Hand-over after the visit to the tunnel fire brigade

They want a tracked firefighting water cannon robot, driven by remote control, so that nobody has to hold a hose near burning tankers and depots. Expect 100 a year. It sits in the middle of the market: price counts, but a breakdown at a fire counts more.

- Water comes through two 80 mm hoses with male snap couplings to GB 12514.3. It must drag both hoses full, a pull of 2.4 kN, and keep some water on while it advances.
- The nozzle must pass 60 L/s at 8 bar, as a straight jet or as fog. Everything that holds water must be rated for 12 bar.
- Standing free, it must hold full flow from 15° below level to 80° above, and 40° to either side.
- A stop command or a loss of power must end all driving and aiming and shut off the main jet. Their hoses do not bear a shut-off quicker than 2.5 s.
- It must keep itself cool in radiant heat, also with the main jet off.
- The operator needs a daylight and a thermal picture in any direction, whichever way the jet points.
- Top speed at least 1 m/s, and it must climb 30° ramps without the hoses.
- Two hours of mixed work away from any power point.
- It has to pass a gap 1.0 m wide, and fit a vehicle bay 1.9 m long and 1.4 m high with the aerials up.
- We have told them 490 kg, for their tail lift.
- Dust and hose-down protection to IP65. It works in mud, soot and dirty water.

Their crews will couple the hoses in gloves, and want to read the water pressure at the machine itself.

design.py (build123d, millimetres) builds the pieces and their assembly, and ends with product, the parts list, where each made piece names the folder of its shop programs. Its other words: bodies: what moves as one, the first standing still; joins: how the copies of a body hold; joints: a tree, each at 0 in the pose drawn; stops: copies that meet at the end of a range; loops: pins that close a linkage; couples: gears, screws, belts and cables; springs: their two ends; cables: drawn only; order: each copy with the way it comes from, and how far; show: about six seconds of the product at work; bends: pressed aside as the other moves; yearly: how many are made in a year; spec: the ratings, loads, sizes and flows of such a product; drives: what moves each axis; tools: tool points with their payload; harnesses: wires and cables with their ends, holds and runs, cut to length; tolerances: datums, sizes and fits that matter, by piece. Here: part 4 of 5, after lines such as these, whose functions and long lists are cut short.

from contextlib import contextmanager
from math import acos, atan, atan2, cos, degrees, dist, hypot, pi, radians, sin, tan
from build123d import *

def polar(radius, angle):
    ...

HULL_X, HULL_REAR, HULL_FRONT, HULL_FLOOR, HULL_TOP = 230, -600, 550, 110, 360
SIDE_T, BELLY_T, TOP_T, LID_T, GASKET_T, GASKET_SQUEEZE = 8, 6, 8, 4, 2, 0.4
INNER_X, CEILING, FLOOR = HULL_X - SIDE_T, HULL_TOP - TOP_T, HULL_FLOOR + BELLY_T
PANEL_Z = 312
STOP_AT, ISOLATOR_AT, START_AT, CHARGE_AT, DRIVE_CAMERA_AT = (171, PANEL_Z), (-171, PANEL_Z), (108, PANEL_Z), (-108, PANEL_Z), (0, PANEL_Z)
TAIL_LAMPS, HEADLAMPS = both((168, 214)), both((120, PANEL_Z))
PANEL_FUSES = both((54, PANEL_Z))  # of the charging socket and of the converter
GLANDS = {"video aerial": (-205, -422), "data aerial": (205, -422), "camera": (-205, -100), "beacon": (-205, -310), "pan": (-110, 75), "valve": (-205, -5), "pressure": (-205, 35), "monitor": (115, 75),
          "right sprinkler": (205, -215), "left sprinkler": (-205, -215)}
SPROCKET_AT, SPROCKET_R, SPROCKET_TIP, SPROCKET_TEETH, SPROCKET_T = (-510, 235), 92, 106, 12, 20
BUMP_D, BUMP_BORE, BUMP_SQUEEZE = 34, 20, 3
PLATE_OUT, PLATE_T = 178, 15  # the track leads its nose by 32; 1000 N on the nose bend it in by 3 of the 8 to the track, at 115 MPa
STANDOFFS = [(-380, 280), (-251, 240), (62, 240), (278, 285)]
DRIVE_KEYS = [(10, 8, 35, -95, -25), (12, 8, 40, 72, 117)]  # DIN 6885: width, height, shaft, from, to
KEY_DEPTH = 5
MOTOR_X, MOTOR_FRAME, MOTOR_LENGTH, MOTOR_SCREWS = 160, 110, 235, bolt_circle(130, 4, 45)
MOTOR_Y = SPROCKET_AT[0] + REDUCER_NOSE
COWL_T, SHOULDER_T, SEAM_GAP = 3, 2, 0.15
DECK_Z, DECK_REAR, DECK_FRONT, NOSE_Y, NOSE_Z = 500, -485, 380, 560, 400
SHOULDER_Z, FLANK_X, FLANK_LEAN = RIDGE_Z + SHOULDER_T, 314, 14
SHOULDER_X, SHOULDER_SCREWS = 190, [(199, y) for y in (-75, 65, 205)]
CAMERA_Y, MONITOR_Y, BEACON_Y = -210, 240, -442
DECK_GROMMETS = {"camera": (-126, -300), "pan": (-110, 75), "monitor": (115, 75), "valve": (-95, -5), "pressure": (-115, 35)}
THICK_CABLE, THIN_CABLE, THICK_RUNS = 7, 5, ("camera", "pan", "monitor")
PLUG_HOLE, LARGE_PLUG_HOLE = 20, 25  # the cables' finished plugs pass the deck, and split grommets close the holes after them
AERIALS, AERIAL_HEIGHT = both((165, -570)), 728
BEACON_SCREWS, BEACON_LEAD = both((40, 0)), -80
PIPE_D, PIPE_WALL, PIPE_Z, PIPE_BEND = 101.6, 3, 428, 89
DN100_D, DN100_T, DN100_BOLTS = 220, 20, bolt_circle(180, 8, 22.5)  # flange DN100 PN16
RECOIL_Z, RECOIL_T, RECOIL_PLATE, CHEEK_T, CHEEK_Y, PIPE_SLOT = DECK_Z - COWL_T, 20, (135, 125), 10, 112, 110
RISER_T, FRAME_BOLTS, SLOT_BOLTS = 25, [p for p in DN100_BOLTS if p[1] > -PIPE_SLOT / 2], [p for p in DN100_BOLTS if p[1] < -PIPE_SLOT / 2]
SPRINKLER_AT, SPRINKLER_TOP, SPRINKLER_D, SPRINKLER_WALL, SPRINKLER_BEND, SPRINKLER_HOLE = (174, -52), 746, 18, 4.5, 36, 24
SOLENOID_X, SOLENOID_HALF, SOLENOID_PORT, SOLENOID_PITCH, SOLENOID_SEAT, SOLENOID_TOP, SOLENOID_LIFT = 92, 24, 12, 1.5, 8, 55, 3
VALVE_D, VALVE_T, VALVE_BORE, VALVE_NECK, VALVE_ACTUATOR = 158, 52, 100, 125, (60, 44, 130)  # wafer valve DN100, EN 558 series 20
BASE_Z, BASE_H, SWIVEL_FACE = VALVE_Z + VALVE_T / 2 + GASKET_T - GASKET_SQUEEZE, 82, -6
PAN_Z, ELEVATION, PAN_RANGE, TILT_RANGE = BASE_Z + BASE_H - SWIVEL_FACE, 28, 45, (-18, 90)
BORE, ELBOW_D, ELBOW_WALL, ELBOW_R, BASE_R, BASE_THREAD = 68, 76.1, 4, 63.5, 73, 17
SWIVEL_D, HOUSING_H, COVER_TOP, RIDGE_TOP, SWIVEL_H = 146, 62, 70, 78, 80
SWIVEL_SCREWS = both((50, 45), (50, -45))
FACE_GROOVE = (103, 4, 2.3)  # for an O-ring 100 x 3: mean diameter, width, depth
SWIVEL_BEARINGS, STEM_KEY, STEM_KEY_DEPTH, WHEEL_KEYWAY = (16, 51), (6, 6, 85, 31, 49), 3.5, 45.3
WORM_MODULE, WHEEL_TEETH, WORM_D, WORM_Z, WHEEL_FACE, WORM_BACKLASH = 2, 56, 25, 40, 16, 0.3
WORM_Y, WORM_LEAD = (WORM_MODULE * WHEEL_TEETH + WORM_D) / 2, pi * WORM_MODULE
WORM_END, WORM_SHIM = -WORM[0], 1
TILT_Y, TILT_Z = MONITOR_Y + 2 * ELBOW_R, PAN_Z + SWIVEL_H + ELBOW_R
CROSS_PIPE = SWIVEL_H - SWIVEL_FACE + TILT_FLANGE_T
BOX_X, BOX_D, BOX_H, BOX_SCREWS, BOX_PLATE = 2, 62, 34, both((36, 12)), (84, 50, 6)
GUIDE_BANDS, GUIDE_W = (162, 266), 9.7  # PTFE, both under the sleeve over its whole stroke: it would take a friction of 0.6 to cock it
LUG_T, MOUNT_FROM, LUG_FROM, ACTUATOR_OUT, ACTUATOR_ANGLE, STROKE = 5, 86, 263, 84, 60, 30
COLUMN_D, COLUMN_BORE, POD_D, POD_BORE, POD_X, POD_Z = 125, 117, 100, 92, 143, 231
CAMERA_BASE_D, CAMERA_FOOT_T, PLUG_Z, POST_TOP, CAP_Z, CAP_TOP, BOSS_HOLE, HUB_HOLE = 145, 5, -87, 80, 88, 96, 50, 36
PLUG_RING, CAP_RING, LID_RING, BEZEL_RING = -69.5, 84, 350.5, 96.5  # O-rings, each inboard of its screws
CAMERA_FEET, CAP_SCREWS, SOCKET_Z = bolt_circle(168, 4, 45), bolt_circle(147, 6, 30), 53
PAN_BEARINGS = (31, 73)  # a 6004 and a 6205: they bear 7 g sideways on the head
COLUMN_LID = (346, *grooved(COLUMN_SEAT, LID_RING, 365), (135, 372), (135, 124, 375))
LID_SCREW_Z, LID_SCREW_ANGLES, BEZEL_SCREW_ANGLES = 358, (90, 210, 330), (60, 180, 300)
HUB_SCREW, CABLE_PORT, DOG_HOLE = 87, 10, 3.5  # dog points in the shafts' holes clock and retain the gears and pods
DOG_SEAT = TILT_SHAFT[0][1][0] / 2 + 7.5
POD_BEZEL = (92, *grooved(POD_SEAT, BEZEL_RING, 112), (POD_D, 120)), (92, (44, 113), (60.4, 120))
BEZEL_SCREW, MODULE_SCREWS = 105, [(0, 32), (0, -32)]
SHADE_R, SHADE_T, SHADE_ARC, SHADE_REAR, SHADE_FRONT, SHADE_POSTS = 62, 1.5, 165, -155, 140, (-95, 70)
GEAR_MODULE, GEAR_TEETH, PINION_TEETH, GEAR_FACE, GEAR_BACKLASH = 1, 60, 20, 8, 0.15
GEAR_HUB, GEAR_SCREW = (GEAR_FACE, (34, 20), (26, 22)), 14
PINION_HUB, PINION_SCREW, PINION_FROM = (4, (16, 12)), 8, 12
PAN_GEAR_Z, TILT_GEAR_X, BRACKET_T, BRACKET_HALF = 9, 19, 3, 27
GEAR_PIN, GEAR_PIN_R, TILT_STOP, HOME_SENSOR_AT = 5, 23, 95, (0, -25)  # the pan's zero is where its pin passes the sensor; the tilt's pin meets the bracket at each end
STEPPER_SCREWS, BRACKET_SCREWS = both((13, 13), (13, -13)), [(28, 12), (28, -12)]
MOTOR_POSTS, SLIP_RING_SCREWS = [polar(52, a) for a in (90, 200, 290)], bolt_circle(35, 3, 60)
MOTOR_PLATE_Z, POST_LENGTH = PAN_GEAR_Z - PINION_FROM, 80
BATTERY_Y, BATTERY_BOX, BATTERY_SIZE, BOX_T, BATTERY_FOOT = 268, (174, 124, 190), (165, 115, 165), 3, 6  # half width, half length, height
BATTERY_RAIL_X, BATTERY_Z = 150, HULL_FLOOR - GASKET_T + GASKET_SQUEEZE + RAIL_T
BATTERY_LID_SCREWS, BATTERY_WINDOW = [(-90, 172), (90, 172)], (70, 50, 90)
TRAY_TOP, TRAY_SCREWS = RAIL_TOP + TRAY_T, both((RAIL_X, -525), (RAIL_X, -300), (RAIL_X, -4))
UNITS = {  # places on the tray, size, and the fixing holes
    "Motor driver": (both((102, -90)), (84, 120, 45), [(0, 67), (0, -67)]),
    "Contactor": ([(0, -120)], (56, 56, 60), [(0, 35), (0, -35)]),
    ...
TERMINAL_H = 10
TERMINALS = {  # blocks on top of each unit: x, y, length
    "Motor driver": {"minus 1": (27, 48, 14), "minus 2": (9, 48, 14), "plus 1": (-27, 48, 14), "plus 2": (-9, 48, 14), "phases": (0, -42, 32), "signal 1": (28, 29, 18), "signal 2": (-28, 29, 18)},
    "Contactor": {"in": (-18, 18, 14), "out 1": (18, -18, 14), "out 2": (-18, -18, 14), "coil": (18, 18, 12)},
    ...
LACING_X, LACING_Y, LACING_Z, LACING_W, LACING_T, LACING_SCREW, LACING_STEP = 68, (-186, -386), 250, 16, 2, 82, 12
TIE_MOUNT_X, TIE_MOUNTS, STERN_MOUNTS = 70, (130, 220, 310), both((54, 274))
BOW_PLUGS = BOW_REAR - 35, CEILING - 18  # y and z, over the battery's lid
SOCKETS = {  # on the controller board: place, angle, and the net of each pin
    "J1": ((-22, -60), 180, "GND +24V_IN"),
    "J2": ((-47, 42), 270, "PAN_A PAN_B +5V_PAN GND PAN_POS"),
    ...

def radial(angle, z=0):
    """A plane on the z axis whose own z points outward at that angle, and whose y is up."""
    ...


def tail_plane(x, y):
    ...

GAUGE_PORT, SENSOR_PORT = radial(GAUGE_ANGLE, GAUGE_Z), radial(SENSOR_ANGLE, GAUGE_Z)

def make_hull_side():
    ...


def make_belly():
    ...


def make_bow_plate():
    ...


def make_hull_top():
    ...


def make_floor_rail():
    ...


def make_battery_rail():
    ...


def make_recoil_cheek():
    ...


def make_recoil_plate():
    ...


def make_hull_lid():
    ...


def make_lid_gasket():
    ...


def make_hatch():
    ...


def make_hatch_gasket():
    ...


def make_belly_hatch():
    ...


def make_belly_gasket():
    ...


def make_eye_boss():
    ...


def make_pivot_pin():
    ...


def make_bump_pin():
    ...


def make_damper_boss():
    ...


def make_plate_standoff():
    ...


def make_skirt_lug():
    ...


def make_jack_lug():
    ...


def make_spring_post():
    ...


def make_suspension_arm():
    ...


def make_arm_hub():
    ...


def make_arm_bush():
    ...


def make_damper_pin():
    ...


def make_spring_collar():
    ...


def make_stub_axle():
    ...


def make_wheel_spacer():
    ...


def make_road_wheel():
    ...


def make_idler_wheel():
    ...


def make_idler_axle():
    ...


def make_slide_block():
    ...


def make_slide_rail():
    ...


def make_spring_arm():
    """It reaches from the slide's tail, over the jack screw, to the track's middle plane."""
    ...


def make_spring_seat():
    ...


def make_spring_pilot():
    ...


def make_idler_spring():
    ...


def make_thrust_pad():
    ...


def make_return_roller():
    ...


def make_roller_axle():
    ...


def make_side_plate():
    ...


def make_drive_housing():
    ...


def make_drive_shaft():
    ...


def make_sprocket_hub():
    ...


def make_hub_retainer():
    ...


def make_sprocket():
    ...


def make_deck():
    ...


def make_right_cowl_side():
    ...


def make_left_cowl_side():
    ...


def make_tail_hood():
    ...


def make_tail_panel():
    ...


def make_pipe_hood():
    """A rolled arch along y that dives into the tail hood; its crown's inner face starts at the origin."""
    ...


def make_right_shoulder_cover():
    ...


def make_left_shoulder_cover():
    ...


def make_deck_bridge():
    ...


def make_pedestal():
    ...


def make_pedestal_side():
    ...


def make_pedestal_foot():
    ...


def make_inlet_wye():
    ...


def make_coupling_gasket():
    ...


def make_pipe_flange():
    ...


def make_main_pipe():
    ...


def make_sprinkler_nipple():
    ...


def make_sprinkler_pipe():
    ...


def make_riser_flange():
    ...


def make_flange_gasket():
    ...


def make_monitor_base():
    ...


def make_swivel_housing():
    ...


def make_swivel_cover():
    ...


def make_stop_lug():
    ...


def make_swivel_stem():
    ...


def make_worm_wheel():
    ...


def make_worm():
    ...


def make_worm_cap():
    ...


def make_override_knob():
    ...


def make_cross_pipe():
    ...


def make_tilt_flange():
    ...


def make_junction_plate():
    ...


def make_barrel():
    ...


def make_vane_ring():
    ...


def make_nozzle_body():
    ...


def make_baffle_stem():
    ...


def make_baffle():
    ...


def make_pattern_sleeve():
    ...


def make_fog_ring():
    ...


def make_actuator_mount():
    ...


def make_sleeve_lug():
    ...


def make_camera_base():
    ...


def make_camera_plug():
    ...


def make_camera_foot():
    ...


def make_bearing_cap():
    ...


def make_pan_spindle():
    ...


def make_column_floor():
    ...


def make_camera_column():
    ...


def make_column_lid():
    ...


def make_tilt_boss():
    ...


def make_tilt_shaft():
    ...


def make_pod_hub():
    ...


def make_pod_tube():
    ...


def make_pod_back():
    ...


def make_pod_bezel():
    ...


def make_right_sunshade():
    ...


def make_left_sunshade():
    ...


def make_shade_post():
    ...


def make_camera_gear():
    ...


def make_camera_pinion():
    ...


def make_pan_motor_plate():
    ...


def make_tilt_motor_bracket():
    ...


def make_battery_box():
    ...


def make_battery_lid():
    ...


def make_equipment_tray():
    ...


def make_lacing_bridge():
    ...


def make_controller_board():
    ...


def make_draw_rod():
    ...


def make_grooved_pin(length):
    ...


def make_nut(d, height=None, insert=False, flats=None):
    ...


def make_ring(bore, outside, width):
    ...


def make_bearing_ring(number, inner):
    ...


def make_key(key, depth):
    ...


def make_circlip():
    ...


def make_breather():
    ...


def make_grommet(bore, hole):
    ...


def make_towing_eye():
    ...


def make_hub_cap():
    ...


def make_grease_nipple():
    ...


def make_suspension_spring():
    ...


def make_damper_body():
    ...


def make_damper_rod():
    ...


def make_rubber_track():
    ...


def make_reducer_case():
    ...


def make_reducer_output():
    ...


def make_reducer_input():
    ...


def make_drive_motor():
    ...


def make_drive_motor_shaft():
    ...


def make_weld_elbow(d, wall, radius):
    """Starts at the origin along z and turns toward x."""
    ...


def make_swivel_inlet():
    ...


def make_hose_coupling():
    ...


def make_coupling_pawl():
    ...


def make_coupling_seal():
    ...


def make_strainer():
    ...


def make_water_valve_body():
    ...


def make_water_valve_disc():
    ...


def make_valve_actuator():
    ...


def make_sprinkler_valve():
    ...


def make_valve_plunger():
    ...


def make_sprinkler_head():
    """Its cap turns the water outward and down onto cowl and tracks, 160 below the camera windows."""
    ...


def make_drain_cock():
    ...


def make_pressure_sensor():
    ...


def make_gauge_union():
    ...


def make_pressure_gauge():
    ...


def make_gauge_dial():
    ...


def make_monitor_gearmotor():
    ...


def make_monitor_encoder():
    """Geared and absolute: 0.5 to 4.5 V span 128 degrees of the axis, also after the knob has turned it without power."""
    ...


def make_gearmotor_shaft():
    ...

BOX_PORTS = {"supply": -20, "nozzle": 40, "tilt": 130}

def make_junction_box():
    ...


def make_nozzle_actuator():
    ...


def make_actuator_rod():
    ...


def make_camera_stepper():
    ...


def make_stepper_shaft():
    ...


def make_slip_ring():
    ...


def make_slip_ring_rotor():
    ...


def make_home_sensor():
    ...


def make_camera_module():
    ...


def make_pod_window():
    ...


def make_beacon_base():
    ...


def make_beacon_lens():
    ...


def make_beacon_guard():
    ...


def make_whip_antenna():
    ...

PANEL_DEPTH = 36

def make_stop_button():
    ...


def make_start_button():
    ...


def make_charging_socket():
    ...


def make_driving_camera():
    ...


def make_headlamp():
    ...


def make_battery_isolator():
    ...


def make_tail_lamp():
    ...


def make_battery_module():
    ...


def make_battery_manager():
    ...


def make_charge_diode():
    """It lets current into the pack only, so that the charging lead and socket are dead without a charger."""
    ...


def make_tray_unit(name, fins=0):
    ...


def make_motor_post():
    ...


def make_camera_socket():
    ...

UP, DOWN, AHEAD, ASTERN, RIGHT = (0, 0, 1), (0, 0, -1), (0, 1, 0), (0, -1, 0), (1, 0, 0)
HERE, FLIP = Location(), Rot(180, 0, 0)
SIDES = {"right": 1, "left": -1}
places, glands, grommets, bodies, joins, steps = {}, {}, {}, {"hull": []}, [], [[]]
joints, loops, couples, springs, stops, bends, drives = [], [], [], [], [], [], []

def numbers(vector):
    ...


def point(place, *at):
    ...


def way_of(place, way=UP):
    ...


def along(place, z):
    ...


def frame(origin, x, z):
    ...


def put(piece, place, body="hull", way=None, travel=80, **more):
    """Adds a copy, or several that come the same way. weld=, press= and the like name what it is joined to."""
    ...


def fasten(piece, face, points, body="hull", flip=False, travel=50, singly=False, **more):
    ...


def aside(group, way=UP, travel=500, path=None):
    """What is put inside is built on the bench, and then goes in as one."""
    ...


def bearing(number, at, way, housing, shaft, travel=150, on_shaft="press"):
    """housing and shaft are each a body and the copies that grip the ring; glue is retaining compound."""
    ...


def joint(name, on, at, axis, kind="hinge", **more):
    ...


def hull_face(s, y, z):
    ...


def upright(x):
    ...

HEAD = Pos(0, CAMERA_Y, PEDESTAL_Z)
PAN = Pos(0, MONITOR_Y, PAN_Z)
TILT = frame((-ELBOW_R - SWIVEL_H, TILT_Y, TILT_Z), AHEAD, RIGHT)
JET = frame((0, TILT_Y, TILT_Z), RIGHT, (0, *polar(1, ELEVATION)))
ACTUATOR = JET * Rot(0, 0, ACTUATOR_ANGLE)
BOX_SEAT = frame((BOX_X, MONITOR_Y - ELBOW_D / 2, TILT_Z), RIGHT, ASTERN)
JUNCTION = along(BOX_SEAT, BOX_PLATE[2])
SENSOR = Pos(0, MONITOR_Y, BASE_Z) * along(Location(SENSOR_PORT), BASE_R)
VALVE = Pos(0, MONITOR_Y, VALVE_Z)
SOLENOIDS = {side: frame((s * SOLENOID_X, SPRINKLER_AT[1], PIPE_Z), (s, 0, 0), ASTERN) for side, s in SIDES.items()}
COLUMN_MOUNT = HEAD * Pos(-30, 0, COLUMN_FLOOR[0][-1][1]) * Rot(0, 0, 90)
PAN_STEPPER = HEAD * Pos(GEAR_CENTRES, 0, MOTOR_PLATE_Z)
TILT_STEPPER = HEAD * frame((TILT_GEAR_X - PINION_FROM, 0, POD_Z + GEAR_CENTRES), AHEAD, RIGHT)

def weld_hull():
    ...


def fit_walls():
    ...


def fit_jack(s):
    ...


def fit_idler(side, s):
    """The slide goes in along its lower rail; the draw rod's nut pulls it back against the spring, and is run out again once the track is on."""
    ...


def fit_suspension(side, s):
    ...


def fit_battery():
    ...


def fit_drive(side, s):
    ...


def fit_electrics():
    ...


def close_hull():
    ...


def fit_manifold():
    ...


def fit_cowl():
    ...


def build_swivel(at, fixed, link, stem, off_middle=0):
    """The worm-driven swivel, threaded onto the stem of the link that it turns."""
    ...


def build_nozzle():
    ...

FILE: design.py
def fit_monitor():
    pan, tilt, base, left = "monitor pan", "monitor tilt", Pos(0, MONITOR_Y, BASE_Z), (-1, 0, 0)
    joint(pan, "hull", along(PAN, WORM_Z), UP, range=[-PAN_RANGE, PAN_RANGE])
    joint(tilt, pan, along(TILT, WORM_Z), RIGHT, range=[a - ELEVATION for a in TILT_RANGE])
    put("Flange gasket", Pos(0, MONITOR_Y, RECOIL_Z + RISER_T))
    put("Water valve body", VALVE, travel=200)
    disc = put("Water valve disc", VALVE, "water valve", with_last=True)
    actuator = put("Valve actuator", VALVE, with_last=True)
    joint("water valve", "hull", VALVE, AHEAD, range=[0, 90])
    drives.append({"joint": "water valve", "by": [actuator, disc], "rated": 60, "peak": 70, "speed": 30})
    put("Flange gasket", along(VALVE, VALVE_T / 2))
    put("Monitor base", base)
    fasten("Cap screw M16x120", along(base, DN100_T), FRAME_BOLTS, travel=200)
    fasten("Cap screw M16x100", along(base, DN100_T), SLOT_BOLTS, travel=200)
    put("Pressure sensor", SENSOR)
    put("O-ring 100x3", along(PAN, SWIVEL_FACE - FACE_GROOVE[2] / 2))
    with aside("monitor"):
        outer = -ELBOW_R - CROSS_PIPE
        stem = put("Swivel stem", PAN, pan)
        first = put("Monitor elbow", frame((0, MONITOR_Y, PAN_Z + SWIVEL_H), left, UP), pan, weld=stem)
        pipe = put("Cross pipe", frame((-ELBOW_R, MONITOR_Y, TILT_Z), AHEAD, left), pan, weld=first)
        second = put("Monitor elbow", frame((outer, MONITOR_Y, TILT_Z), AHEAD, left), pan, weld=pipe)
        third = put("Monitor elbow", frame((outer, TILT_Y, TILT_Z), ASTERN, left), pan, AHEAD, weld=second)
        put("Tilt flange", along(TILT, SWIVEL_FACE), pan, weld=third)
        put("Junction plate", BOX_SEAT, pan, weld=first)
        build_swivel(PAN, "hull", pan, stem)
        put("Junction box", JUNCTION, pan)
        fasten("Cap screw M4x10 with thread lock", along(JUNCTION, 5), BOX_SCREWS, pan)
        put("O-ring 100x3", along(TILT, SWIVEL_FACE - FACE_GROOVE[2] / 2), pan)
        with aside("tilt link", path=[[5, 0, 0], [0, 0, 300]]):
            stem = put("Swivel stem", TILT, tilt)
            elbow = put("Monitor elbow", frame((-ELBOW_R, TILT_Y, TILT_Z), way_of(JET), RIGHT), tilt, weld=stem)
            barrel = put("Barrel", JET, tilt, weld=elbow)
            put("Vane ring", JET, tilt, weld=barrel)
            build_swivel(TILT, pan, tilt, stem, ELEVATION - sum(TILT_RANGE) / 2)
            build_nozzle()
        fasten("Cap screw M6x100", along(TILT, SWIVEL_FACE - 9), SWIVEL_SCREWS, pan, flip=True, travel=200)
        fasten("Locknut M6", along(TILT, COVER_TOP), SWIVEL_SCREWS, pan, travel=16)
    fasten("Cap screw M6x90", along(PAN, COVER_TOP), SWIVEL_SCREWS, travel=95)
    union = put("Gauge union", base * Location(GAUGE_PORT))
    case = put("Pressure gauge", base * Location(GAUGE_PORT), crimp=union)  # its stem is pushed in upright, and the union's nut swages a ferrule onto it
    put("Gauge dial", base * Location(GAUGE_PORT), with_last=True, press=case)  # the gauge comes with its dial fixed in it


def fit_stepper(at, fixed, axis, gear, speed):
    rotor, meshed = f"{axis} pinion", at * Rot(0, 0, 180 / PINION_TEETH)
    motor = put("Camera stepper", at, fixed, way_of(at, DOWN))
    shaft = put("Stepper shaft", meshed, rotor, with_last=True)
    fasten("Cap screw M3x8", along(at, BRACKET_T), STEPPER_SCREWS, fixed)
    pinion = put("Camera pinion", meshed, rotor)
    put("Set screw M4x5 with thread lock", meshed * along(Location(radial(0, PINION_SCREW)), 7.5), rotor)
    joint(rotor, fixed, at, way_of(at))
    couples.append({"follows": rotor, "drive": axis, "ratio": -GEAR_TEETH / PINION_TEETH, "between": [pinion, gear]})
    drives.append({"joint": axis, "by": [motor, shaft], "rated": 6, "peak": 8, "speed": speed})


def fit_gear(at, axis, pin, way):
    with aside(f"{axis} gear", way, 200):
        gear = put("Camera gear", at, axis)
        put(pin, at * Pos(-GEAR_PIN_R, 0, GEAR_FACE), axis, way_of(at, DOWN), press=gear)
    return gear


def fit_camera_head():
    pan, tilt = "camera pan", "camera tilt"
    trunnions = {s: HEAD * frame((0, 0, POD_Z), (0, s, 0), (s, 0, 0)) for s in SIDES.values()}
    joint(pan, "hull", along(HEAD, 72), UP)
    joint(tilt, pan, trunnions[1], RIGHT, range=[-90, 90])
    with aside("camera head"):
        column = put("Camera column", HEAD, pan)
        floor = put("Column floor", HEAD, pan, DOWN, weld=column)
        spindle = put("Pan spindle", HEAD, pan, DOWN, weld=floor)
        bosses = {s: put("Tilt boss", at, pan, weld=column) for s, at in trunnions.items()}
        put("Tie mount", COLUMN_MOUNT, pan, travel=300, glue=floor)
        with aside("bearing cap", DOWN, 120):  # pressed onto the spindle by a sleeve that reaches the 6205's inner ring through the cap's bore
            cap = put("Bearing cap", HEAD)
            bearing(6205, along(HEAD, PAN_BEARINGS[1]), UP, ("hull", cap), (pan, spindle))
            put("Hub seal", along(HEAD, 89), press=cap)
        put("O-ring 133x2", along(HEAD, CAP_RING), way=DOWN)
        bearing(6004, along(HEAD, PAN_BEARINGS[0]), DOWN, ("hull", []), (pan, spindle))
        gear = fit_gear(along(HEAD, PAN_GEAR_Z) * Rot(0, 0, 90), pan, "Home pin", DOWN)
        put("Dog screw M5x10 with thread lock", HEAD * along(Location(radial(90, PAN_GEAR_Z + GEAR_SCREW)), DOG_SEAT), pan)
        plate = along(HEAD, MOTOR_PLATE_Z)
        fasten("Motor post", along(plate, BRACKET_T), MOTOR_POSTS, way=DOWN)
        with aside("pan drive", DOWN, 100):
            put("Pan motor plate", plate)
            fit_stepper(PAN_STEPPER, "hull", pan, gear, 30)
            put("Slip ring", plate, way=DOWN)
            put("Slip ring rotor", plate, pan, with_last=True, glue=spindle)
            fasten("Cap screw M3x8", along(plate, BRACKET_T), SLIP_RING_SCREWS)
            put("Home sensor", plate * Pos(*HOME_SENSOR_AT, BRACKET_T + 4.2), way=DOWN)
            put("Sensor locknut", plate * Pos(*HOME_SENSOR_AT, BRACKET_T), way=UP)
        fasten("Cap screw M4x10 with thread lock", plate, MOTOR_POSTS, flip=True)
        wheel = HEAD * frame((TILT_GEAR_X, 0, POD_Z), UP, RIGHT)
        gear = fit_gear(wheel, tilt, "Stop pin", UP)
        shaft = put("Tilt shaft", trunnions[1], tilt, travel=220)
        put("Dog screw M5x10 with thread lock", wheel * along(Location(radial(0, GEAR_SCREW)), DOG_SEAT), tilt, travel=150)
        for (s, at), side, module in zip(trunnions.items(), SIDES, ("Zoom camera", "Thermal camera")):
            out, pod = (s, 0, 0), HEAD * frame((s * POD_X, 0, POD_Z), (-s, 0, 0), AHEAD)
            crown = HEAD * Pos(s * POD_X, 0, POD_Z)
            bearing(6004, along(at, 60), out, (pan, bosses[s]), (tilt, shaft), on_shaft="glue")
            put("Camera seal", along(at, 73), pan, press=bosses[s])
            with aside(f"{module.lower()} pod", out, 100):
                tube = put("Pod tube", pod, tilt)
                put("Pod back", pod, tilt, ASTERN, weld=tube)
                put("Pod hub", at, tilt, (-s, 0, 0), weld=tube, glue=shaft)  # retaining compound takes up its play
                fasten("Shade post", crown, [(0, y) for y in SHADE_POSTS], tilt, weld=tube)
                with aside(module.lower(), AHEAD, 150):
                    bezel = put("Pod bezel", pod, tilt)
                    put("Glass window" if s > 0 else "Infrared window", pod, tilt, glue=bezel)
                    put("O-ring 90x2", along(pod, BEZEL_RING), tilt, ASTERN)
                    put(module, pod, tilt, ASTERN)
                    fasten("Cap screw M4x10 with thread lock", along(pod, POD_BEZEL[0][0] - 3), MODULE_SCREWS, tilt, flip=True, travel=80)
                for angle in BEZEL_SCREW_ANGLES:
                    put("Button screw M4x10 with thread lock", pod * along(Location(radial(angle, BEZEL_SCREW)), POD_D / 2), tilt)
                put(f"{side.title()} sunshade", crown * frame((0, 0, 0), (-1, 0, 0), AHEAD), tilt, UP)
                fasten("Button screw M4x10 with thread lock", along(crown, SHADE_R + SHADE_T), [(0, y) for y in SHADE_POSTS], tilt)
            put("Dog screw M5x10 with thread lock", at * along(Location(radial(-90, HUB_SCREW)), DOG_SEAT), tilt, travel=60)
        with aside("column lid", UP, 200):
            put("Column lid", HEAD, pan)
            put("O-ring 115x2", along(HEAD, LID_RING), pan, DOWN)
            put("Tilt motor bracket", HEAD, pan, DOWN)
            fasten("Cap screw M4x10 with thread lock", along(HEAD, COLUMN_LID[0] - BRACKET_T), BRACKET_SCREWS, pan, flip=True, travel=120)
            fit_stepper(TILT_STEPPER, pan, tilt, gear, 20)
        for angle in LID_SCREW_ANGLES:
            put("Button screw M4x10 with thread lock", HEAD * along(Location(radial(angle, LID_SCREW_Z)), COLUMN_D / 2), pan)
        with aside("camera base", DOWN, 150):
            put("Camera foot", HEAD, way=DOWN, weld=put("Camera base", HEAD))
        fasten("Cap screw M4x12", along(HEAD, CAP_TOP), CAP_SCREWS, singly=True)
        put("Camera socket", HEAD * along(Location(radial(180, SOCKET_Z)), CAMERA_BASE_D / 2))
        with aside("camera plug", DOWN, 80):
            put("Camera plug", HEAD)
            put("O-ring 133x2", along(HEAD, PLUG_RING))
    fasten("Button screw M6x14", along(HEAD, CAMERA_FOOT_T), CAMERA_FEET, travel=120)


def fit_covers():
    for side, s in SIDES.items():
        put(f"{side.title()} shoulder cover", HERE, travel=150)
        fasten("Button screw M6x12 with thread lock", Pos(0, 0, SHOULDER_Z), [(s * x, y) for x, y in SHOULDER_SCREWS])
        put("Side plate", upright(s * (HULL_X + PLATE_OUT + PLATE_T / 2)), way=(s, 0, 0))
        put("Button screw M10x30 with thread lock", [along(hull_face(s, *at), PLATE_OUT + PLATE_T) for at in STANDOFFS])


weld_hull()
fit_walls()
for hand in SIDES.items():
    fit_jack(hand[1])
    fit_suspension(*hand)
    fit_idler(*hand)
fit_battery()
for hand in SIDES.items():
    fit_drive(*hand)
fit_electrics()
close_hull()
fit_manifold()
fit_cowl()
fit_covers()
fit_monitor()
fit_camera_head()


# 48 V, 80 A: battery, 100 A fuse, isolator, contactor, both drivers; each driver feeds its motor (40 A) and reaches its encoder and brake.
# Each driver and the converter has a return of its own to the minus bar, which the battery's minus lead meets.
# 48 V, 8 A: from the isolator through a 15 A fuse beside it to the converter. Charging, 12 A: socket, 15 A fuse, the battery's charge port.
# 24 V, 11 A, and 13 A for the 4.5 s that the water valve runs: converter to J1. Up to 9.6 A of it pass the stop relay: bridges for pan (J2) and tilt (J3), 3 A each and 4 A at peak, and nozzle (J3),
# whose encoders and potentiometer come back in the same cables; the water valve (J13, 2.5 A) and the camera's steppers (J5), each behind a fuse.
# The rest has a plug-in fuse to each branch: video radio (J6), data radio (J7), beacon (J8), headlamps and bow camera (J9),
# tail lamps, stern camera and stop loop (J10), the head's cameras (J5), and the sprinkler valves (J14, J15).
# The stop button (J10) feeds the coils of the contactor (J11) and of the stop relay, so it cuts all eight drives and the water valve shuts.
# The controller reads it too and shuts the sprinklers, which go on cooling if only the radio is lost.
# 5 V, 0.2 A from a regulator of their own, with a fuse to each cable: encoders (J2, J3) and pressure sensor (J12). CAN: J4, J5, J13. RS-485 for zoom, focus and palette: J5.
LEFT = (-1, 0, 0)
CORE_COLOURS = "brown blue white black grey pink green yellow red violet orange turquoise".split()
AMPS = {"PAN_A": 3, "PAN_B": 3, "TILT_A": 3, "TILT_B": 3, "NOZZLE_A": 0.6, "NOZZLE_B": 0.6, "+24V_VIDEO": 0.5, "+24V_HEAD": 0.4, "+24V_STEP": 0.5, "+24V_VALVE": 2.5, "+24V_SPRAY": 0.4, "SPRAY": 0.4}
BATTERY_FACE, BATTERY_PLUG_Z = BATTERY_Y - BATTERY_SIZE[1], BATTERY_Z + sum(BATTERY_WINDOW[1:]) / 2
REAR_BACK, FRONT_BACK = HULL_REAR + PANEL_DEPTH, HULL_FRONT - PANEL_DEPTH
harnesses = []


def end(name, on, by, at, out=UP, **more):
    return "ends", name, {"on": on, "by": by, "at": numbers(at), "out": numbers(out), **more}


def hold(name, at, way, **more):
    return "holds", name, {"at": numbers(at), "along": numbers(way), **more}


def socket(ref, **more):
    return "ends", ref, {"board": "Controller board-1", "ref": ref, "keyed": "housing colour", **more}


def terminal(name, unit, k, block, by="ferrule", **more):
    """A terminal block or socket on top of a unit of the tray."""
    seats, (_, _, height), _ = UNITS[unit]
    x, y, _ = TERMINALS[unit][block]
    return end(name, f"{unit}-{k}", by, (seats[k - 1][0] + x, seats[k - 1][1] + y, TRAY_TOP + height + TERMINAL_H), row=RIGHT, **more)


def tie(bridge, lane, side=1, r=3):
    """A cable tie over (1) or under (-1) the front or rear lacing bridge."""
    return hold(f"tie {bridge} {lane}", (lane * LACING_STEP, LACING_Y[bridge - 1], LACING_Z + side * (LACING_T / 2 + r + 0.3)), AHEAD, tie=f"Lacing bridge-{bridge}")


def gland(name):
    return hold("hull gland", (*GLANDS[name], HULL_TOP + 13), UP, by=glands[name])


def grommet(name):
    return hold("deck grommet", (*DECK_GROMMETS[name], DECK_Z - COWL_T / 2), UP, by=grommets[name], after=grommets[name])


def harness(name, *runs, after="Cap screw M3x8-1", cover=None, **conductors):
    """Each run lists its ends, holds, free lengths and guiding points in turn."""
    made = {"name": name, "after": after, "ends": {}, "holds": {}, "runs": [], **conductors}
    for run in runs:
        for kind, key, value in (item for item in run if isinstance(item, tuple)):
            made[kind][key] = value
        via = [item[1] if isinstance(item, tuple) else item for item in run]
        made["runs"].append({"via": via, "cover": cover} if cover else via)
    harnesses.append(made)


def cable(name, kind, d, nets, *run, **more):
    """One jacketed cable, wired pin to pin."""
    amps = {**AMPS, "GND": sum(AMPS.get(net, 0.2) for net in nets.split() if net.startswith("+"))}
    cores = [[net, str(k), str(k), colour, amps.get(net, 0.2)] for k, (net, colour) in enumerate(zip(nets.split(), CORE_COLOURS), 1)]
    harness(name, run, cables=[{"kind": kind, "d": d, "from": run[0][1], "to": run[-1][1], **({"cores": cores} if cores else {})}], **more)

def wire_power():
    red, black = "16 mm2 red silicone", "16 mm2 black silicone"
    harness("Battery lead",
            [end("pack", "Battery module-1", "SB175", (0, BATTERY_FACE, BATTERY_PLUG_Z), ASTERN, row=RIGHT), 295, [24, 24, 290], terminal("fuse", "Fuse holder", 1, "in")],
            ["pack", 140, terminal("bar", "Minus bar", 1, "battery")],
            wires=[["BAT+", "pack.1", "fuse.1", red, 80], ["BAT-", "pack.2", "bar.1", black, 80]])
    isolator = lambda s: end("switch", "Battery isolator-1", "ferrule", (ISOLATOR_AT[0] + 25, REAR_BACK - 8, PANEL_Z + 10 * s), Vector(1, 1, 0).normalized())
    harness("Isolator feed", [terminal("fuse", "Fuse holder", 1, "out"), 200, tie(1, -3, r=3.8), 205, tie(2, -3, r=3.8), 235, isolator(-1)], wires=[["FUSED", "fuse.1", "switch.1", red, 80]])
    harness("Isolator return", [terminal("contactor", "Contactor", 1, "in"), 115, tie(1, -2, r=3.8), 205, tie(2, -2, r=3.8), 245, isolator(1)], wires=[["ISOLATED", "contactor.1", "switch.1", red, 80]])
    for k, (side, s) in enumerate(SIDES.items(), 1):
        motor, back = f"Drive motor-{k}", Vector(s * MOTOR_X, MOTOR_Y + MOTOR_LENGTH, SPROCKET_AT[1])
        harness(f"{side.title()} driver feed", [terminal("contactor", "Contactor", 1, f"out {k}"), 175, terminal("driver", "Motor driver", k, f"plus {k}")],
                wires=[["+48V", "contactor.1", "driver.1", red, 40]])
        harness(f"{side.title()} driver return", [terminal("bar", "Minus bar", 1, side), 145, terminal("driver", "Motor driver", k, "minus 2")], wires=[["BAT-", "bar.1", "driver.1", black, 40]])
        harness(f"{side.title()} motor phases", [terminal("driver", "Motor driver", k, "phases", pitch=9), 110, end("motor", motor, "lead", back, AHEAD, row=RIGHT, pitch=7)],
                wires=[[phase, f"driver.{n}", f"motor.{n}", f"6 mm2 {colour} silicone", 36] for n, (phase, colour) in enumerate(zip("UVW", ("yellow", "green", "blue")), 1)])
        cable(f"{side.title()} encoder and brake", "8x0.25 screened cable", 6.8, "+5V GND ENC_A ENC_B ENC_Z HALL BRAKE+ BRAKE-",
              terminal("driver", "Motor driver", k, f"signal {k}", "Micro-Fit 2x4"), 135, end("motor", motor, "M12 8", back + (0, 0, 32), AHEAD))
    plus, minus = "2.5 mm2 red silicone", "2.5 mm2 black silicone"
    fuse = lambda name, k, dx: end(name, f"Panel fuse holder-{k}", "solder", (PANEL_FUSES[k - 1][0] + dx, REAR_BACK, PANEL_Z), AHEAD)
    harness("Converter tap", [end("tap", "Battery isolator-1", "ferrule", (ISOLATOR_AT[0], REAR_BACK, PANEL_Z + 14), AHEAD), 170, [-115, -520, 340], fuse("fuse", 2, -5)],
            wires=[["ISOLATED", "tap.1", "fuse.1", plus, 8]])
    harness("Converter feed",
            [fuse("fuse", 2, 5), 200, tie(2, -1), 110, terminal("converter", "Converter", 1, "in", "XT60")],
            [terminal("bar", "Minus bar", 1, "converter"), 265, [-5, -70, 275], tie(1, -1), 165, "converter"],
            wires=[["+48V_TAP", "fuse.1", "converter.1", plus, 8], ["BAT-", "bar.1", "converter.2", minus, 8]])
    harness("Board feed", [socket("J1"), 210, [-10, -450, 205], terminal("converter", "Converter", 1, "out", "XT30")],
            wires=[["GND", "J1.1", "converter.1", "AWG16 black silicone", 11], ["+24V_IN", "J1.2", "converter.2", "AWG16 red silicone", 11]], cover="twisted")
    harness("Charging lead",
            [end("pack", "Battery module-1", "XT60", (-54, BATTERY_FACE, BATTERY_PLUG_Z), ASTERN, row=RIGHT), 420, [-56, 50, 315], tie(1, -4, r=3.6), 205, tie(2, -4, r=3.6), 210,
             end("socket", "Charging socket-1", "solder", (CHARGE_AT[0], REAR_BACK, PANEL_Z), AHEAD, row=RIGHT, pitch=7)],
            ["socket", 225, [-30, -520, 335], fuse("fuse in", 1, 5)], [fuse("fuse out", 1, -5), 225, "tie 2 -4"],
            wires=[["CHARGER+", "socket.1", "fuse in.1", plus, 12], ["CHARGE+", "fuse out.1", "pack.1", plus, 12], ["CHARGE-", "socket.2", "pack.2", minus, 12]])


def wire_controls():
    nets = lambda ref: SOCKETS[ref][2]
    harness("Driver bus", [socket("J4"), 115, tie(2, -1, -1), 205, tie(1, -1, -1), 190, terminal("right", "Motor driver", 1, "signal 2", "JST XH 3")], ["tie 1 -1", 180, terminal("left", "Motor driver", 2, "signal 1", "JST XH 3")],
            wires=[[net, f"J4.{k}", f"{side}.{k}", f"AWG26 {colour}", 0.1] for side in SIDES for k, (net, colour) in enumerate(zip(nets("J4").split(), ("yellow", "green", "black")), 1)], cover="twisted")
    cable("Contactor coil", "2x0.25 cable", 3.8, nets("J11"), socket("J11"), 120, tie(2, 1, r=2), 205, tie(1, 1, r=2), 115, terminal("coil", "Contactor", 1, "coil", "JST XH 2"))
    cable("Data link", "4x0.25 cable", 4.4, nets("J7"), socket("J7"), 200, tie(2, 2, -1), 160, terminal("radio", "Data radio", 1, "signals", "JST XH 4"))
    cable("Video link", "6x0.25 screened cable", 6, nets("J6"), socket("J6"), 195, tie(2, 1, -1), 170, terminal("radio", "Video radio", 1, "signals", "JST XH 6"))
    for k, (radio, at) in enumerate(zip(("Data", "Video"), AERIALS), 1):
        foot = along(Location(tail_plane(*at)), -14)
        cable(f"{radio} aerial", "coax RG58", 4.9, "", terminal("radio", f"{radio} radio", 1, "aerial", "SMA"), 325, gland(f"{radio.lower()} aerial"), 240,
              end("aerial", f"Whip antenna-{k}", "SMA", foot.position, way_of(foot, DOWN), fitted_in_place=True))
    cable("Beacon", "2x0.34 cable", 5, nets("J8"), socket("J8"), 145, tie(2, 2), 325, gland("beacon"), 235, end("beacon", "Beacon base-1", "M8 3", (BEACON_LEAD, BEACON_Y, DECK_Z), DOWN, fitted_in_place=True))
    cable("Pressure", "3x0.25 screened cable", 5, nets("J12"), socket("J12", fitted_in_place=True), 135, tie(2, -3, -1), 205, tie(1, -3, -1), 355, gland("pressure"), 180, grommet("pressure"), 190,
          end("sensor", "Pressure sensor-1", "M8 3", point(SENSOR, 0, 0, 50), way_of(SENSOR), after="Pressure sensor-1"))
    cable("Water valve", "4x0.34 twisted pair cable", 5, nets("J13"), socket("J13", fitted_in_place=True), 115, tie(2, 0, -1), 205, tie(1, 0, -1), 355, gland("valve"), 195, grommet("valve"), 225,
          end("actuator", "Valve actuator-1", "M12 4", point(VALVE, -20, -VALVE_NECK - 110, VALVE_ACTUATOR[1]), after="Valve actuator-1"))
    for k, (side, ref, lane, length) in enumerate(zip(SIDES, ("J14", "J15"), (3, 0), (315, 345)), 1):
        cable(f"{side.title()} sprinkler valve", "2x0.34 cable", 5, nets(ref), socket(ref, fitted_in_place=True), 135, tie(2, lane), length, gland(f"{side} sprinkler"), 185,
              end("valve", f"Sprinkler valve-{k}", "M8 3", point(SOLENOIDS[side], 0, 0, SOLENOID_TOP), ASTERN, after="@manifold"))
    pin = lambda ref, k: (nets(ref).split()[k - 1], f"{ref}.{k}")
    thin = lambda net, a, b, colour, amps=0.1: [net, a, b, f"AWG26 {colour}" if net.startswith(("VIDEO", "START")) else f"AWG24 {colour}", amps]
    lamps = lambda ref, amps: [thin(*pin(ref, k), f"{side}.{k}", colour, amps) for side in SIDES for k, colour in enumerate(("red", "blue"), 1)]
    camera = lambda ref: [thin(*pin(ref, k + 2), f"camera.{k}", colour) for k, colour in enumerate(("red", "black", "yellow"), 1)]
    mounts = [hold(f"mount {k}", (TIE_MOUNT_X, y, CEILING - 8), AHEAD, tie=f"Tie mount-{k}") for k, y in enumerate(TIE_MOUNTS, 1)]
    # The bow's lamps and camera go in from outside, leads first, and are plugged to the loom behind the bow plate.
    branches = {}
    for name, on, (x, z), cores in (("right", "Headlamp-1", HEADLAMPS[0], lamps("J9", 0.4)[:2]), ("left", "Headlamp-2", HEADLAMPS[1], lamps("J9", 0.4)[2:]), ("camera", "Driving camera-2", DRIVE_CAMERA_AT, camera("J9"))):
        lead = f"Bow {name} lead"
        plug = lambda key, out, mate: ("ends", key, {"by": f"JST SM {len(cores)}", "at": [x, *BOW_PLUGS], "out": numbers(out), "row": numbers(RIGHT), "mates": mate})
        harness(lead, [end(name, on, "lead", (x, FRONT_BACK, z), ASTERN), 115, plug("plug", AHEAD, f"Bow loom.{name}")],
                wires=[[net, f"plug.{k}", *rest] for k, (net, _, *rest) in enumerate(cores, 1)], after="Tie mount-1")
        branches[name] = plug(name, ASTERN, f"{lead}.plug")
    harness("Bow loom", [socket("J9", after="Cap screw M3x8-1"), 160, tie(2, 4), 205, tie(1, 4), 345, mounts[0], 100, mounts[1], 100, mounts[2], 115, branches["camera"]],
            ["mount 3", 100, branches["right"]], ["mount 3", 235, branches["left"]],
            wires=lamps("J9", 0.4) + camera("J9"), after="Tie mount-1", cover="braid")
    device = lambda name, on, at, by: end(name, on, by, (at[0], REAR_BACK, at[1]), AHEAD, row=RIGHT, pitch=5)
    tail = lambda k, side: end(side, f"Tail lamp-{k}", "lead", (TAIL_LAMPS[k - 1][0] - 6 * SIDES[side], HULL_REAR + 15, TAIL_LAMPS[0][1]), (-SIDES[side], 0, 0), row=UP)
    right, left = (hold(f"{side} mount", (x, HULL_REAR + BELLY_T + 8, z), RIGHT, tie=f"Tie mount-{k}") for k, (side, (x, z)) in enumerate(zip(SIDES, STERN_MOUNTS), len(mounts) + 1))
    harness("Stern loom", [socket("J10"), 145, hold("fork", (0, -566, 262), UP), 65, right, 185, [140, -530, 332], device("stop", "Emergency stop button-1", STOP_AT, "ferrule")],
            [right, 100, [90, -545, 290], device("start", "Start button-1", START_AT, "ferrule")], ["fork", 90, [0, -535, 290], device("camera", "Driving camera-1", DRIVE_CAMERA_AT, "lead")],
            [right, 130, [110, -586, 245], tail(1, "right")], ["fork", 65, left, 135, tail(2, "left")],
            wires=lamps("J10", 0.1) + camera("J10") + [thin("+24V_LOOP", "J10.6", "stop.1", "red", 0.2), thin("STOP", "J10.7", "stop.2", "orange", 0.2),
                                                                 thin("START", "J10.8", "start.1", "white"), thin("GND", "J10.9", "start.2", "black")], cover="braid")


def wire_monitor():
    port = lambda name, by, **more: end("box", "Junction box-1", by, point(JUNCTION * Location(radial(BOX_PORTS[name], 17)), 0, 0, 40), way_of(JUNCTION, (*polar(1, BOX_PORTS[name]), 0)), **more)
    motor = lambda k, swivel, by, s: end("motor", f"Monitor gearmotor-{k}", by, point(swivel, -180, WORM_Y, WORM_Z + 18 * s), way_of(swivel, (0, 0, s)), after="@monitor")
    cable("Pan motor", "5x0.34 PUR cable", 6.8, SOCKETS["J2"][2], socket("J2", fitted_in_place=True), 125, tie(2, -2, -1, 3.5), 205, tie(1, -2, -1, 3.5), 345, gland("pan"), 130, grommet("pan"), 335, motor(1, PAN, "M12 5", -1))
    cable("Monitor", "8x0.34 robot cable", 7, SOCKETS["J3"][2], socket("J3", fitted_in_place=True), 120, tie(2, 3, -1, 3.5), 205, tie(1, 3, -1, 3.5), 345, gland("monitor"), 130, grommet("monitor"), 425,
          port("supply", "M17 8", after="@monitor"))
    cable("Tilt motor", "5x0.34 cable", 5.6, "TILT_A TILT_B +5V_TILT GND TILT_POS", port("tilt", "mould"), 78, motor(2, TILT, "mould", 1), after="@monitor")
    cable("Nozzle actuator", "5x0.14 robot cable", 4.4, "NOZZLE_A NOZZLE_B +5V_TILT GND NOZZLE_POS", port("nozzle", "mould"), 425, [140, 340, 830],
          end("actuator", "Nozzle actuator-1", "mould", point(ACTUATOR, ACTUATOR_OUT + 10, -24, 105), way_of(ACTUATOR, ASTERN)), after="@monitor")


def wire_camera_head():
    at = lambda *p: point(HEAD, *p)
    cable("Camera head", "12x0.14 screened twisted pair cable", 6.8, SOCKETS["J5"][2], socket("J5", fitted_in_place=True), 155, tie(2, -4, -1, 3.5), 205, tie(1, -4, -1, 3.5), 255, gland("camera"), 290, grommet("camera"), 335,
          at(-180, -20, -30), end("head", "Camera socket-1", "M12 12", at(-CAMERA_BASE_D / 2 - 12, 0, SOCKET_Z), LEFT, after="@camera head"))
    fine = lambda net, a, b, amps=0.3: [net, a, b, "AWG28 PTFE " + {"+24V_STEP": "orange", "+24V_HEAD": "red", "GND": "black", "CANH": "yellow", "CANL": "green", "ZOOM_A": "blue", "ZOOM_B": "grey"}.get(net, "white"), amps]
    nets = list(enumerate(SOCKETS["J5"][2].split(), 1))
    stepper = lambda k, place: end("stepper", f"Camera stepper-{k}", "JST GH 4", point(place, -6, 31, -28), way_of(place, DOWN), row=way_of(place, RIGHT))
    harness("Camera base loom",
            [end("socket", "Camera socket-1", "lead", at(9 - CAMERA_BASE_D / 2, 0, SOCKET_Z), RIGHT), 85, hold("fork", at(-42, 8, -17), UP), 85, at(-20, 0, -53), end("ring", "Slip ring-1", "solder", at(0, 0, MOTOR_PLATE_Z - 30), DOWN, row=AHEAD, pitch=1.5)],
            ["fork", 115, at(0, 30, -55), stepper(1, PAN_STEPPER)],
            wires=[fine(net, f"socket.{k}", f"{to}.{k}", 0.6) for to, count in (("ring", 12), ("stepper", 4)) for k, net in nets[:count]], after="Camera socket-1")
    harness("Home sensor lead", [end("sensor", "Home sensor-1", "lead", point(places["Home sensor"][0], 0, 0, -25), DOWN), 60, end("stepper", "Camera stepper-1", "JST GH 3", point(PAN_STEPPER, 0, -8, -26), DOWN, row=RIGHT)],
            wires=[fine(net, f"sensor.{k}", f"stepper.{k}", 0.02) for k, net in enumerate(("+24V_STEP", "GND", "HOME"), 1)], after="Camera socket-1")
    module = lambda name, s: end(name, f"{name.title()} camera-1", "JST GH 6", at(s * POD_X, POD_BEZEL[0][0] - 56, POD_Z), ASTERN, row=RIGHT, keyed="each reaches its own pod only")
    pod = lambda name, s: ["mount", 430, at(-48, 0, 150), at(-10 + 6 * s, 0, POD_Z - 20), at(-10 + 26 * s, 0, POD_Z), at(s * 108, 0, POD_Z), at(s * (POD_X + 15), -50, POD_Z), module(name, s)]
    harness("Camera column loom",
            [end("ring", "Slip ring rotor-1", "lead", at(0, 0, MOTOR_PLATE_Z + 22)), 130, at(0, 0, 112), hold("mount", point(COLUMN_MOUNT, 0, 0, 7), LEFT, tie="Tie mount-6"), 250,
             at(-40, -25, 260), stepper(2, TILT_STEPPER)], pod("zoom", 1), pod("thermal", -1),
            wires=[fine(net, f"ring.{k}", f"stepper.{k}") for k, net in nets[:4]]
            + [fine(net, f"ring.{k}", f"{name}.{pin}", 0.2) for name, pair in (("zoom", nets[8:10]), ("thermal", nets[10:])) for pin, (k, net) in enumerate(nets[4:8] + pair, 1)], after="Tilt shaft-1", cover="twisted")


wire_power()
wire_controls()
wire_monitor()
wire_camera_head()


def copies(piece, shape):
    return [place * shape for place in places[piece]]


if __name__ == "__main__":
    assembly = Compound(children=[
        *copies("Belly", make_belly()),  # Belly
        *copies("Bow plate", make_bow_plate()),  # Bow plate
        *copies("Floor rail", make_floor_rail()),  # Floor rail
        *copies("Hull side", make_hull_side()),  # Hull side
        *copies("Hull top", make_hull_top()),  # Hull top
        *copies("Recoil cheek", make_recoil_cheek()),  # Recoil cheek
        *copies("Recoil plate", make_recoil_plate()),  # Recoil plate
        *copies("Damper boss", make_damper_boss()),  # Damper boss
        *copies("Jack lug", make_jack_lug()),  # Jack lug
        *copies("Skirt lug", make_skirt_lug()),  # Skirt lug
        *copies("Plate standoff", make_plate_standoff()),  # Plate standoff
        *copies("Bump pin", make_bump_pin()),  # Bump pin
        *copies("Eye boss", make_eye_boss()),  # Eye boss
        *copies("Hull lid", make_hull_lid()),  # Hull lid
        *copies("Hatch", make_hatch()),  # Hatch
        *copies("Belly hatch", make_belly_hatch()),  # Belly hatch
        *copies("Battery rail", make_battery_rail()),  # Battery rail
        *copies("Deck bridge", make_deck_bridge()),  # Deck bridge
        *copies("Battery box", make_battery_box()),  # Battery box
        *copies("Battery lid", make_battery_lid()),  # Battery lid
        *copies("Lid gasket", make_lid_gasket()),  # Lid gasket
        *copies("Hatch gasket", make_hatch_gasket()),  # Hatch gasket
        *copies("Belly gasket", make_belly_gasket()),  # Belly gasket
        *copies("Flange gasket", make_flange_gasket()),  # Flange gasket
        *copies("Coupling gasket", make_coupling_gasket()),  # Coupling gasket
        *copies("Pivot pin", make_pivot_pin()),  # Pivot pin
        *copies("Spring post", make_spring_post()),  # Spring post
        *copies("Damper pin", make_damper_pin()),  # Damper pin
        *copies("Suspension arm", make_suspension_arm()),  # Suspension arm
        *copies("Arm hub", make_arm_hub()),  # Arm hub
        *copies("Stub axle", make_stub_axle()),  # Stub axle
        *copies("Arm bush", make_arm_bush()),  # Arm bush
        *copies("Wheel spacer", make_wheel_spacer()),  # Wheel spacer
        *copies("Spring collar", make_spring_collar()),  # Spring collar
        *copies("Road wheel", make_road_wheel()),  # Road wheel
        *copies("Suspension spring", make_suspension_spring()),  # Suspension spring
        *copies("Roller axle", make_roller_axle()),  # Roller axle
        *copies("Return roller", make_return_roller()),  # Return roller
        *copies("Slide block", make_slide_block()),  # Slide block
        *copies("Slide rail", make_slide_rail()),  # Slide rail
        *copies("Spring arm", make_spring_arm()),  # Spring arm
        *copies("Spring seat", make_spring_seat()),  # Spring seat
        *copies("Spring pilot", make_spring_pilot()),  # Spring pilot
        *copies("Idler spring", make_idler_spring()),  # Idler spring
        *copies("Thrust pad", make_thrust_pad()),  # Thrust pad
        *copies("Idler axle", make_idler_axle()),  # Idler axle
        *copies("Idler wheel", make_idler_wheel()),  # Idler wheel
        *copies("Side plate", make_side_plate()),  # Side plate
        *copies("Drive housing", make_drive_housing()),  # Drive housing
        *copies("Drive shaft", make_drive_shaft()),  # Drive shaft
        *copies("Sprocket hub", make_sprocket_hub()),  # Sprocket hub
        *copies("Sprocket", make_sprocket()),  # Sprocket
        *copies("Hub retainer", make_hub_retainer()),  # Hub retainer
        *copies("Lacing bridge", make_lacing_bridge()),  # Lacing bridge
        *copies("Equipment tray", make_equipment_tray()),  # Equipment tray
        *copies("Controller board", make_controller_board()),  # Controller board
        *copies("Deck", make_deck()),  # Deck
        *copies("Right cowl side", make_right_cowl_side()),  # Right cowl side
        *copies("Left cowl side", make_left_cowl_side()),  # Left cowl side
        *copies("Tail hood", make_tail_hood()),  # Tail hood
        *copies("Pipe hood", make_pipe_hood()),  # Pipe hood
        *copies("Tail panel", make_tail_panel()),  # Tail panel
        *copies("Pedestal", make_pedestal()),  # Pedestal
        *copies("Pedestal side", make_pedestal_side()),  # Pedestal side
        *copies("Pedestal foot", make_pedestal_foot()),  # Pedestal foot
        *copies("Right shoulder cover", make_right_shoulder_cover()),  # Right shoulder cover
        *copies("Left shoulder cover", make_left_shoulder_cover()),  # Left shoulder cover
        *copies("Main pipe", make_main_pipe()),  # Main pipe
        *copies("Riser flange", make_riser_flange()),  # Riser flange
        *copies("Pipe flange", make_pipe_flange()),  # Pipe flange
        *copies("Swivel stem", make_swivel_stem()),  # Swivel stem
        *copies("Cross pipe", make_cross_pipe()),  # Cross pipe
        *copies("Tilt flange", make_tilt_flange()),  # Tilt flange
        *copies("Junction plate", make_junction_plate()),  # Junction plate
        *copies("Stop lug", make_stop_lug()),  # Stop lug
        *copies("Sprinkler nipple", make_sprinkler_nipple()),  # Sprinkler nipple
        *copies("Sprinkler pipe", make_sprinkler_pipe()),  # Sprinkler pipe
        *copies("Inlet wye", make_inlet_wye()),  # Inlet wye
        *copies("Monitor base", make_monitor_base()),  # Monitor base
        *copies("Swivel housing", make_swivel_housing()),  # Swivel housing
        *copies("Swivel cover", make_swivel_cover()),  # Swivel cover
        *copies("Worm wheel", make_worm_wheel()),  # Worm wheel
        *copies("Worm", make_worm()),  # Worm
        *copies("Worm cap", make_worm_cap()),  # Worm cap
        *copies("Override knob", make_override_knob()),  # Override knob
        *copies("Barrel", make_barrel()),  # Barrel
        *copies("Vane ring", make_vane_ring()),  # Vane ring
        *copies("Baffle stem", make_baffle_stem()),  # Baffle stem
        *copies("Nozzle body", make_nozzle_body()),  # Nozzle body
        *copies("Baffle", make_baffle()),  # Baffle
        *copies("Pattern sleeve", make_pattern_sleeve()),  # Pattern sleeve
        *copies("Fog ring", make_fog_ring()),  # Fog ring
        *copies("Actuator mount", make_actuator_mount()),  # Actuator mount
        *copies("Sleeve lug", make_sleeve_lug()),  # Sleeve lug
        *copies("Camera foot", make_camera_foot()),  # Camera foot
        *copies("Camera column", make_camera_column()),  # Camera column
        *copies("Column floor", make_column_floor()),  # Column floor
        *copies("Pan spindle", make_pan_spindle()),  # Pan spindle
        *copies("Tilt boss", make_tilt_boss()),  # Tilt boss
        *copies("Bearing cap", make_bearing_cap()),  # Bearing cap
        *copies("Pan motor plate", make_pan_motor_plate()),  # Pan motor plate
        *copies("Tilt shaft", make_tilt_shaft()),  # Tilt shaft
        *copies("Pod tube", make_pod_tube()),  # Pod tube
        *copies("Pod back", make_pod_back()),  # Pod back
        *copies("Pod hub", make_pod_hub()),  # Pod hub
        *copies("Shade post", make_shade_post()),  # Shade post
        *copies("Pod bezel", make_pod_bezel()),  # Pod bezel
        *copies("Right sunshade", make_right_sunshade()),  # Right sunshade
        *copies("Left sunshade", make_left_sunshade()),  # Left sunshade
        *copies("Tilt motor bracket", make_tilt_motor_bracket()),  # Tilt motor bracket
        *copies("Column lid", make_column_lid()),  # Column lid
        *copies("Camera base", make_camera_base()),  # Camera base
        *copies("Camera plug", make_camera_plug()),  # Camera plug
        *copies("Camera gear", make_camera_gear()),  # Camera gear
        *copies("Camera pinion", make_camera_pinion()),  # Camera pinion
        *copies("Rubber track", make_rubber_track()),  # Rubber track
        *copies("Damper body", make_damper_body()),  # Damper body
        *copies("Damper rod", make_damper_rod()),  # Damper rod
        *copies("Grommet", make_grommet(SPRINKLER_D, SPRINKLER_HOLE)),  # Grommet
        *copies("Split grommet 5x20", make_grommet(THIN_CABLE + 0.1, PLUG_HOLE)),  # Split grommet 5x20
        *copies("Split grommet 7x20", make_grommet(THICK_CABLE + 0.1, PLUG_HOLE)),  # Split grommet 7x20
        *copies("Split grommet 7x25", make_grommet(THICK_CABLE + 0.1, LARGE_PLUG_HOLE)),  # Split grommet 7x25
        *copies("Breather", make_breather()),  # Breather
        *copies("Bump stop", make_ring(BUMP_BORE, BUMP_D, 18)),  # Bump stop
        *copies("Damper washer", make_ring(8.4, 24, 2)),  # Damper washer
        *copies("Draw rod", make_draw_rod()),  # Draw rod
        *copies("Roller washer", make_ring(8.4, 30, 2)),  # Roller washer
        *copies("Hub cap", make_hub_cap()),  # Hub cap
        *copies("Grease nipple", make_grease_nipple()),  # Grease nipple
        *copies("Reducer case", make_reducer_case()),  # Reducer case
        *copies("Reducer output", make_reducer_output()),  # Reducer output
        *copies("Reducer input", make_reducer_input()),  # Reducer input
        *copies("Drive motor", make_drive_motor()),  # Drive motor
        *copies("Drive motor shaft", make_drive_motor_shaft()),  # Drive motor shaft
        *copies("Drive seal", make_ring(50, 68, 8)),  # Drive seal
        *copies("Hub seal", make_ring(32, 52, 7)),  # Hub seal
        *copies("Swivel seal", make_ring(80, 92, 7)),  # Swivel seal
        *copies("Weather seal", make_ring(90, 100, 4)),  # Weather seal
        *copies("Guide band", make_ring(97, 99.9, GUIDE_W - 0.2)),  # Guide band
        *copies("Worm seal", make_ring(10, 26, 7)),  # Worm seal
        *copies("Worm shims", make_ring(22, 31.9, WORM_SHIM)),  # Worm shims
        *copies("Camera seal", make_ring(26, 42, 7)),  # Camera seal
        *copies("Key 10x8x70", make_key(DRIVE_KEYS[0], KEY_DEPTH)),  # Key 10x8x70
        *copies("Key 12x8x45", make_key(DRIVE_KEYS[1], KEY_DEPTH)),  # Key 12x8x45
        *copies("Key 6x6x18", make_key(STEM_KEY, STEM_KEY_DEPTH)),  # Key 6x6x18
        *copies("Circlip 85", make_circlip()),  # Circlip 85
        *copies("Bearing 7002 outer ring", make_bearing_ring(7002, inner=False)),  # Bearing 7002 outer ring
        *copies("Bearing 7002 inner ring", make_bearing_ring(7002, inner=True)),  # Bearing 7002 inner ring
        *copies("Bearing 6004 outer ring", make_bearing_ring(6004, inner=False)),  # Bearing 6004 outer ring
        *copies("Bearing 6004 inner ring", make_bearing_ring(6004, inner=True)),  # Bearing 6004 inner ring
        *copies("Bearing 6205 outer ring", make_bearing_ring(6205, inner=False)),  # Bearing 6205 outer ring
        *copies("Bearing 6205 inner ring", make_bearing_ring(6205, inner=True)),  # Bearing 6205 inner ring
        *copies("Bearing 6208 outer ring", make_bearing_ring(6208, inner=False)),  # Bearing 6208 outer ring
        *copies("Bearing 6208 inner ring", make_bearing_ring(6208, inner=True)),  # Bearing 6208 inner ring
        *copies("Bearing 61817 outer ring", make_bearing_ring(61817, inner=False)),  # Bearing 61817 outer ring
        *copies("Bearing 61817 inner ring", make_bearing_ring(61817, inner=True)),  # Bearing 61817 inner ring
        *copies("Riser elbow", make_weld_elbow(PIPE_D, PIPE_WALL, PIPE_BEND)),  # Riser elbow
        *copies("Monitor elbow", make_weld_elbow(ELBOW_D, ELBOW_WALL, ELBOW_R)),  # Monitor elbow
        *copies("Swivel inlet", make_swivel_inlet()),  # Swivel inlet
        *copies("Red hose coupling", make_hose_coupling()),  # Red hose coupling
        *copies("Blue hose coupling", make_hose_coupling()),  # Blue hose coupling
        *copies("Coupling pawl", make_coupling_pawl()),  # Coupling pawl
        *copies("Coupling seal", make_coupling_seal()),  # Coupling seal
        *copies("Strainer", make_strainer()),  # Strainer
        *copies("Water valve body", make_water_valve_body()),  # Water valve body
        *copies("Water valve disc", make_water_valve_disc()),  # Water valve disc
        *copies("Valve actuator", make_valve_actuator()),  # Valve actuator
        *copies("Sprinkler valve", make_sprinkler_valve()),  # Sprinkler valve
        *copies("Valve plunger", make_valve_plunger()),  # Valve plunger
        *copies("Sprinkler head", make_sprinkler_head()),  # Sprinkler head
        *copies("Drain cock", make_drain_cock()),  # Drain cock
        *copies("Pressure sensor", make_pressure_sensor()),  # Pressure sensor
        *copies("Gauge union", make_gauge_union()),  # Gauge union
        *copies("Pressure gauge", make_pressure_gauge()),  # Pressure gauge
        *copies("Gauge dial", make_gauge_dial()),  # Gauge dial
        *copies("Monitor gearmotor", make_monitor_gearmotor()),  # Monitor gearmotor
        *copies("Gearmotor shaft", make_gearmotor_shaft()),  # Gearmotor shaft
        *copies("Monitor encoder", make_monitor_encoder()),  # Monitor encoder
        *copies("Junction box", make_junction_box()),  # Junction box
        *copies("Nozzle actuator", make_nozzle_actuator()),  # Nozzle actuator

        *copies("Actuator rod", make_actuator_rod()),  # Actuator rod
        *copies("Camera stepper", make_camera_stepper()),  # Camera stepper
        *copies("Stepper shaft", make_stepper_shaft()),  # Stepper shaft
        *copies("Slip ring", make_slip_ring()),  # Slip ring
        *copies("Slip ring rotor", make_slip_ring_rotor()),  # Slip ring rotor
        *copies("Home sensor", make_home_sensor()),  # Home sensor
        *copies("Sensor locknut", make_nut(5, 2.5, flats=7)),  # Sensor locknut
        *copies("Home pin", make_grooved_pin(12)),  # Home pin
        *copies("Stop pin", make_grooved_pin(20)),  # Stop pin
        *copies("Motor post", make_motor_post()),  # Motor post
        *copies("Camera socket", make_camera_socket()),  # Camera socket
        *copies("Zoom camera", make_camera_module()),  # Zoom camera
        *copies("Thermal camera", make_camera_module()),  # Thermal camera
        *copies("Glass window", make_pod_window()),  # Glass window
        *copies("Infrared window", make_pod_window()),  # Infrared window
        *copies("Beacon base", make_beacon_base()),  # Beacon base
        *copies("Beacon lens", make_beacon_lens()),  # Beacon lens
        *copies("Beacon guard", make_beacon_guard()),  # Beacon guard
        *copies("Whip antenna", make_whip_antenna()),  # Whip antenna
        *copies("Emergency stop button", make_stop_button()),  # Emergency stop button
        *copies("Start button", make_start_button()),  # Start button
        *copies("Charging socket", make_charging_socket()),  # Charging socket
        *copies("Driving camera", make_driving_camera()),  # Driving camera
        *copies("Headlamp", make_headlamp()),  # Headlamp
        *copies("Battery isolator", make_battery_isolator()),  # Battery isolator
        *copies("Tail lamp", make_tail_lamp()),  # Tail lamp
        *copies("Towing eye", make_towing_eye()),  # Towing eye
        *copies("Battery module", make_battery_module()),  # Battery module
        *copies("Battery manager", make_battery_manager()),  # Battery manager
        *copies("Charge diode", make_charge_diode()),  # Charge diode
        *copies("Motor driver", make_tray_unit("Motor driver", 9)),  # Motor driver
        *copies("Contactor", make_tray_unit("Contactor")),  # Contactor
        *copies("Fuse holder", make_tray_unit("Fuse holder")),  # Fuse holder
        *copies("Minus bar", make_tray_unit("Minus bar")),  # Minus bar
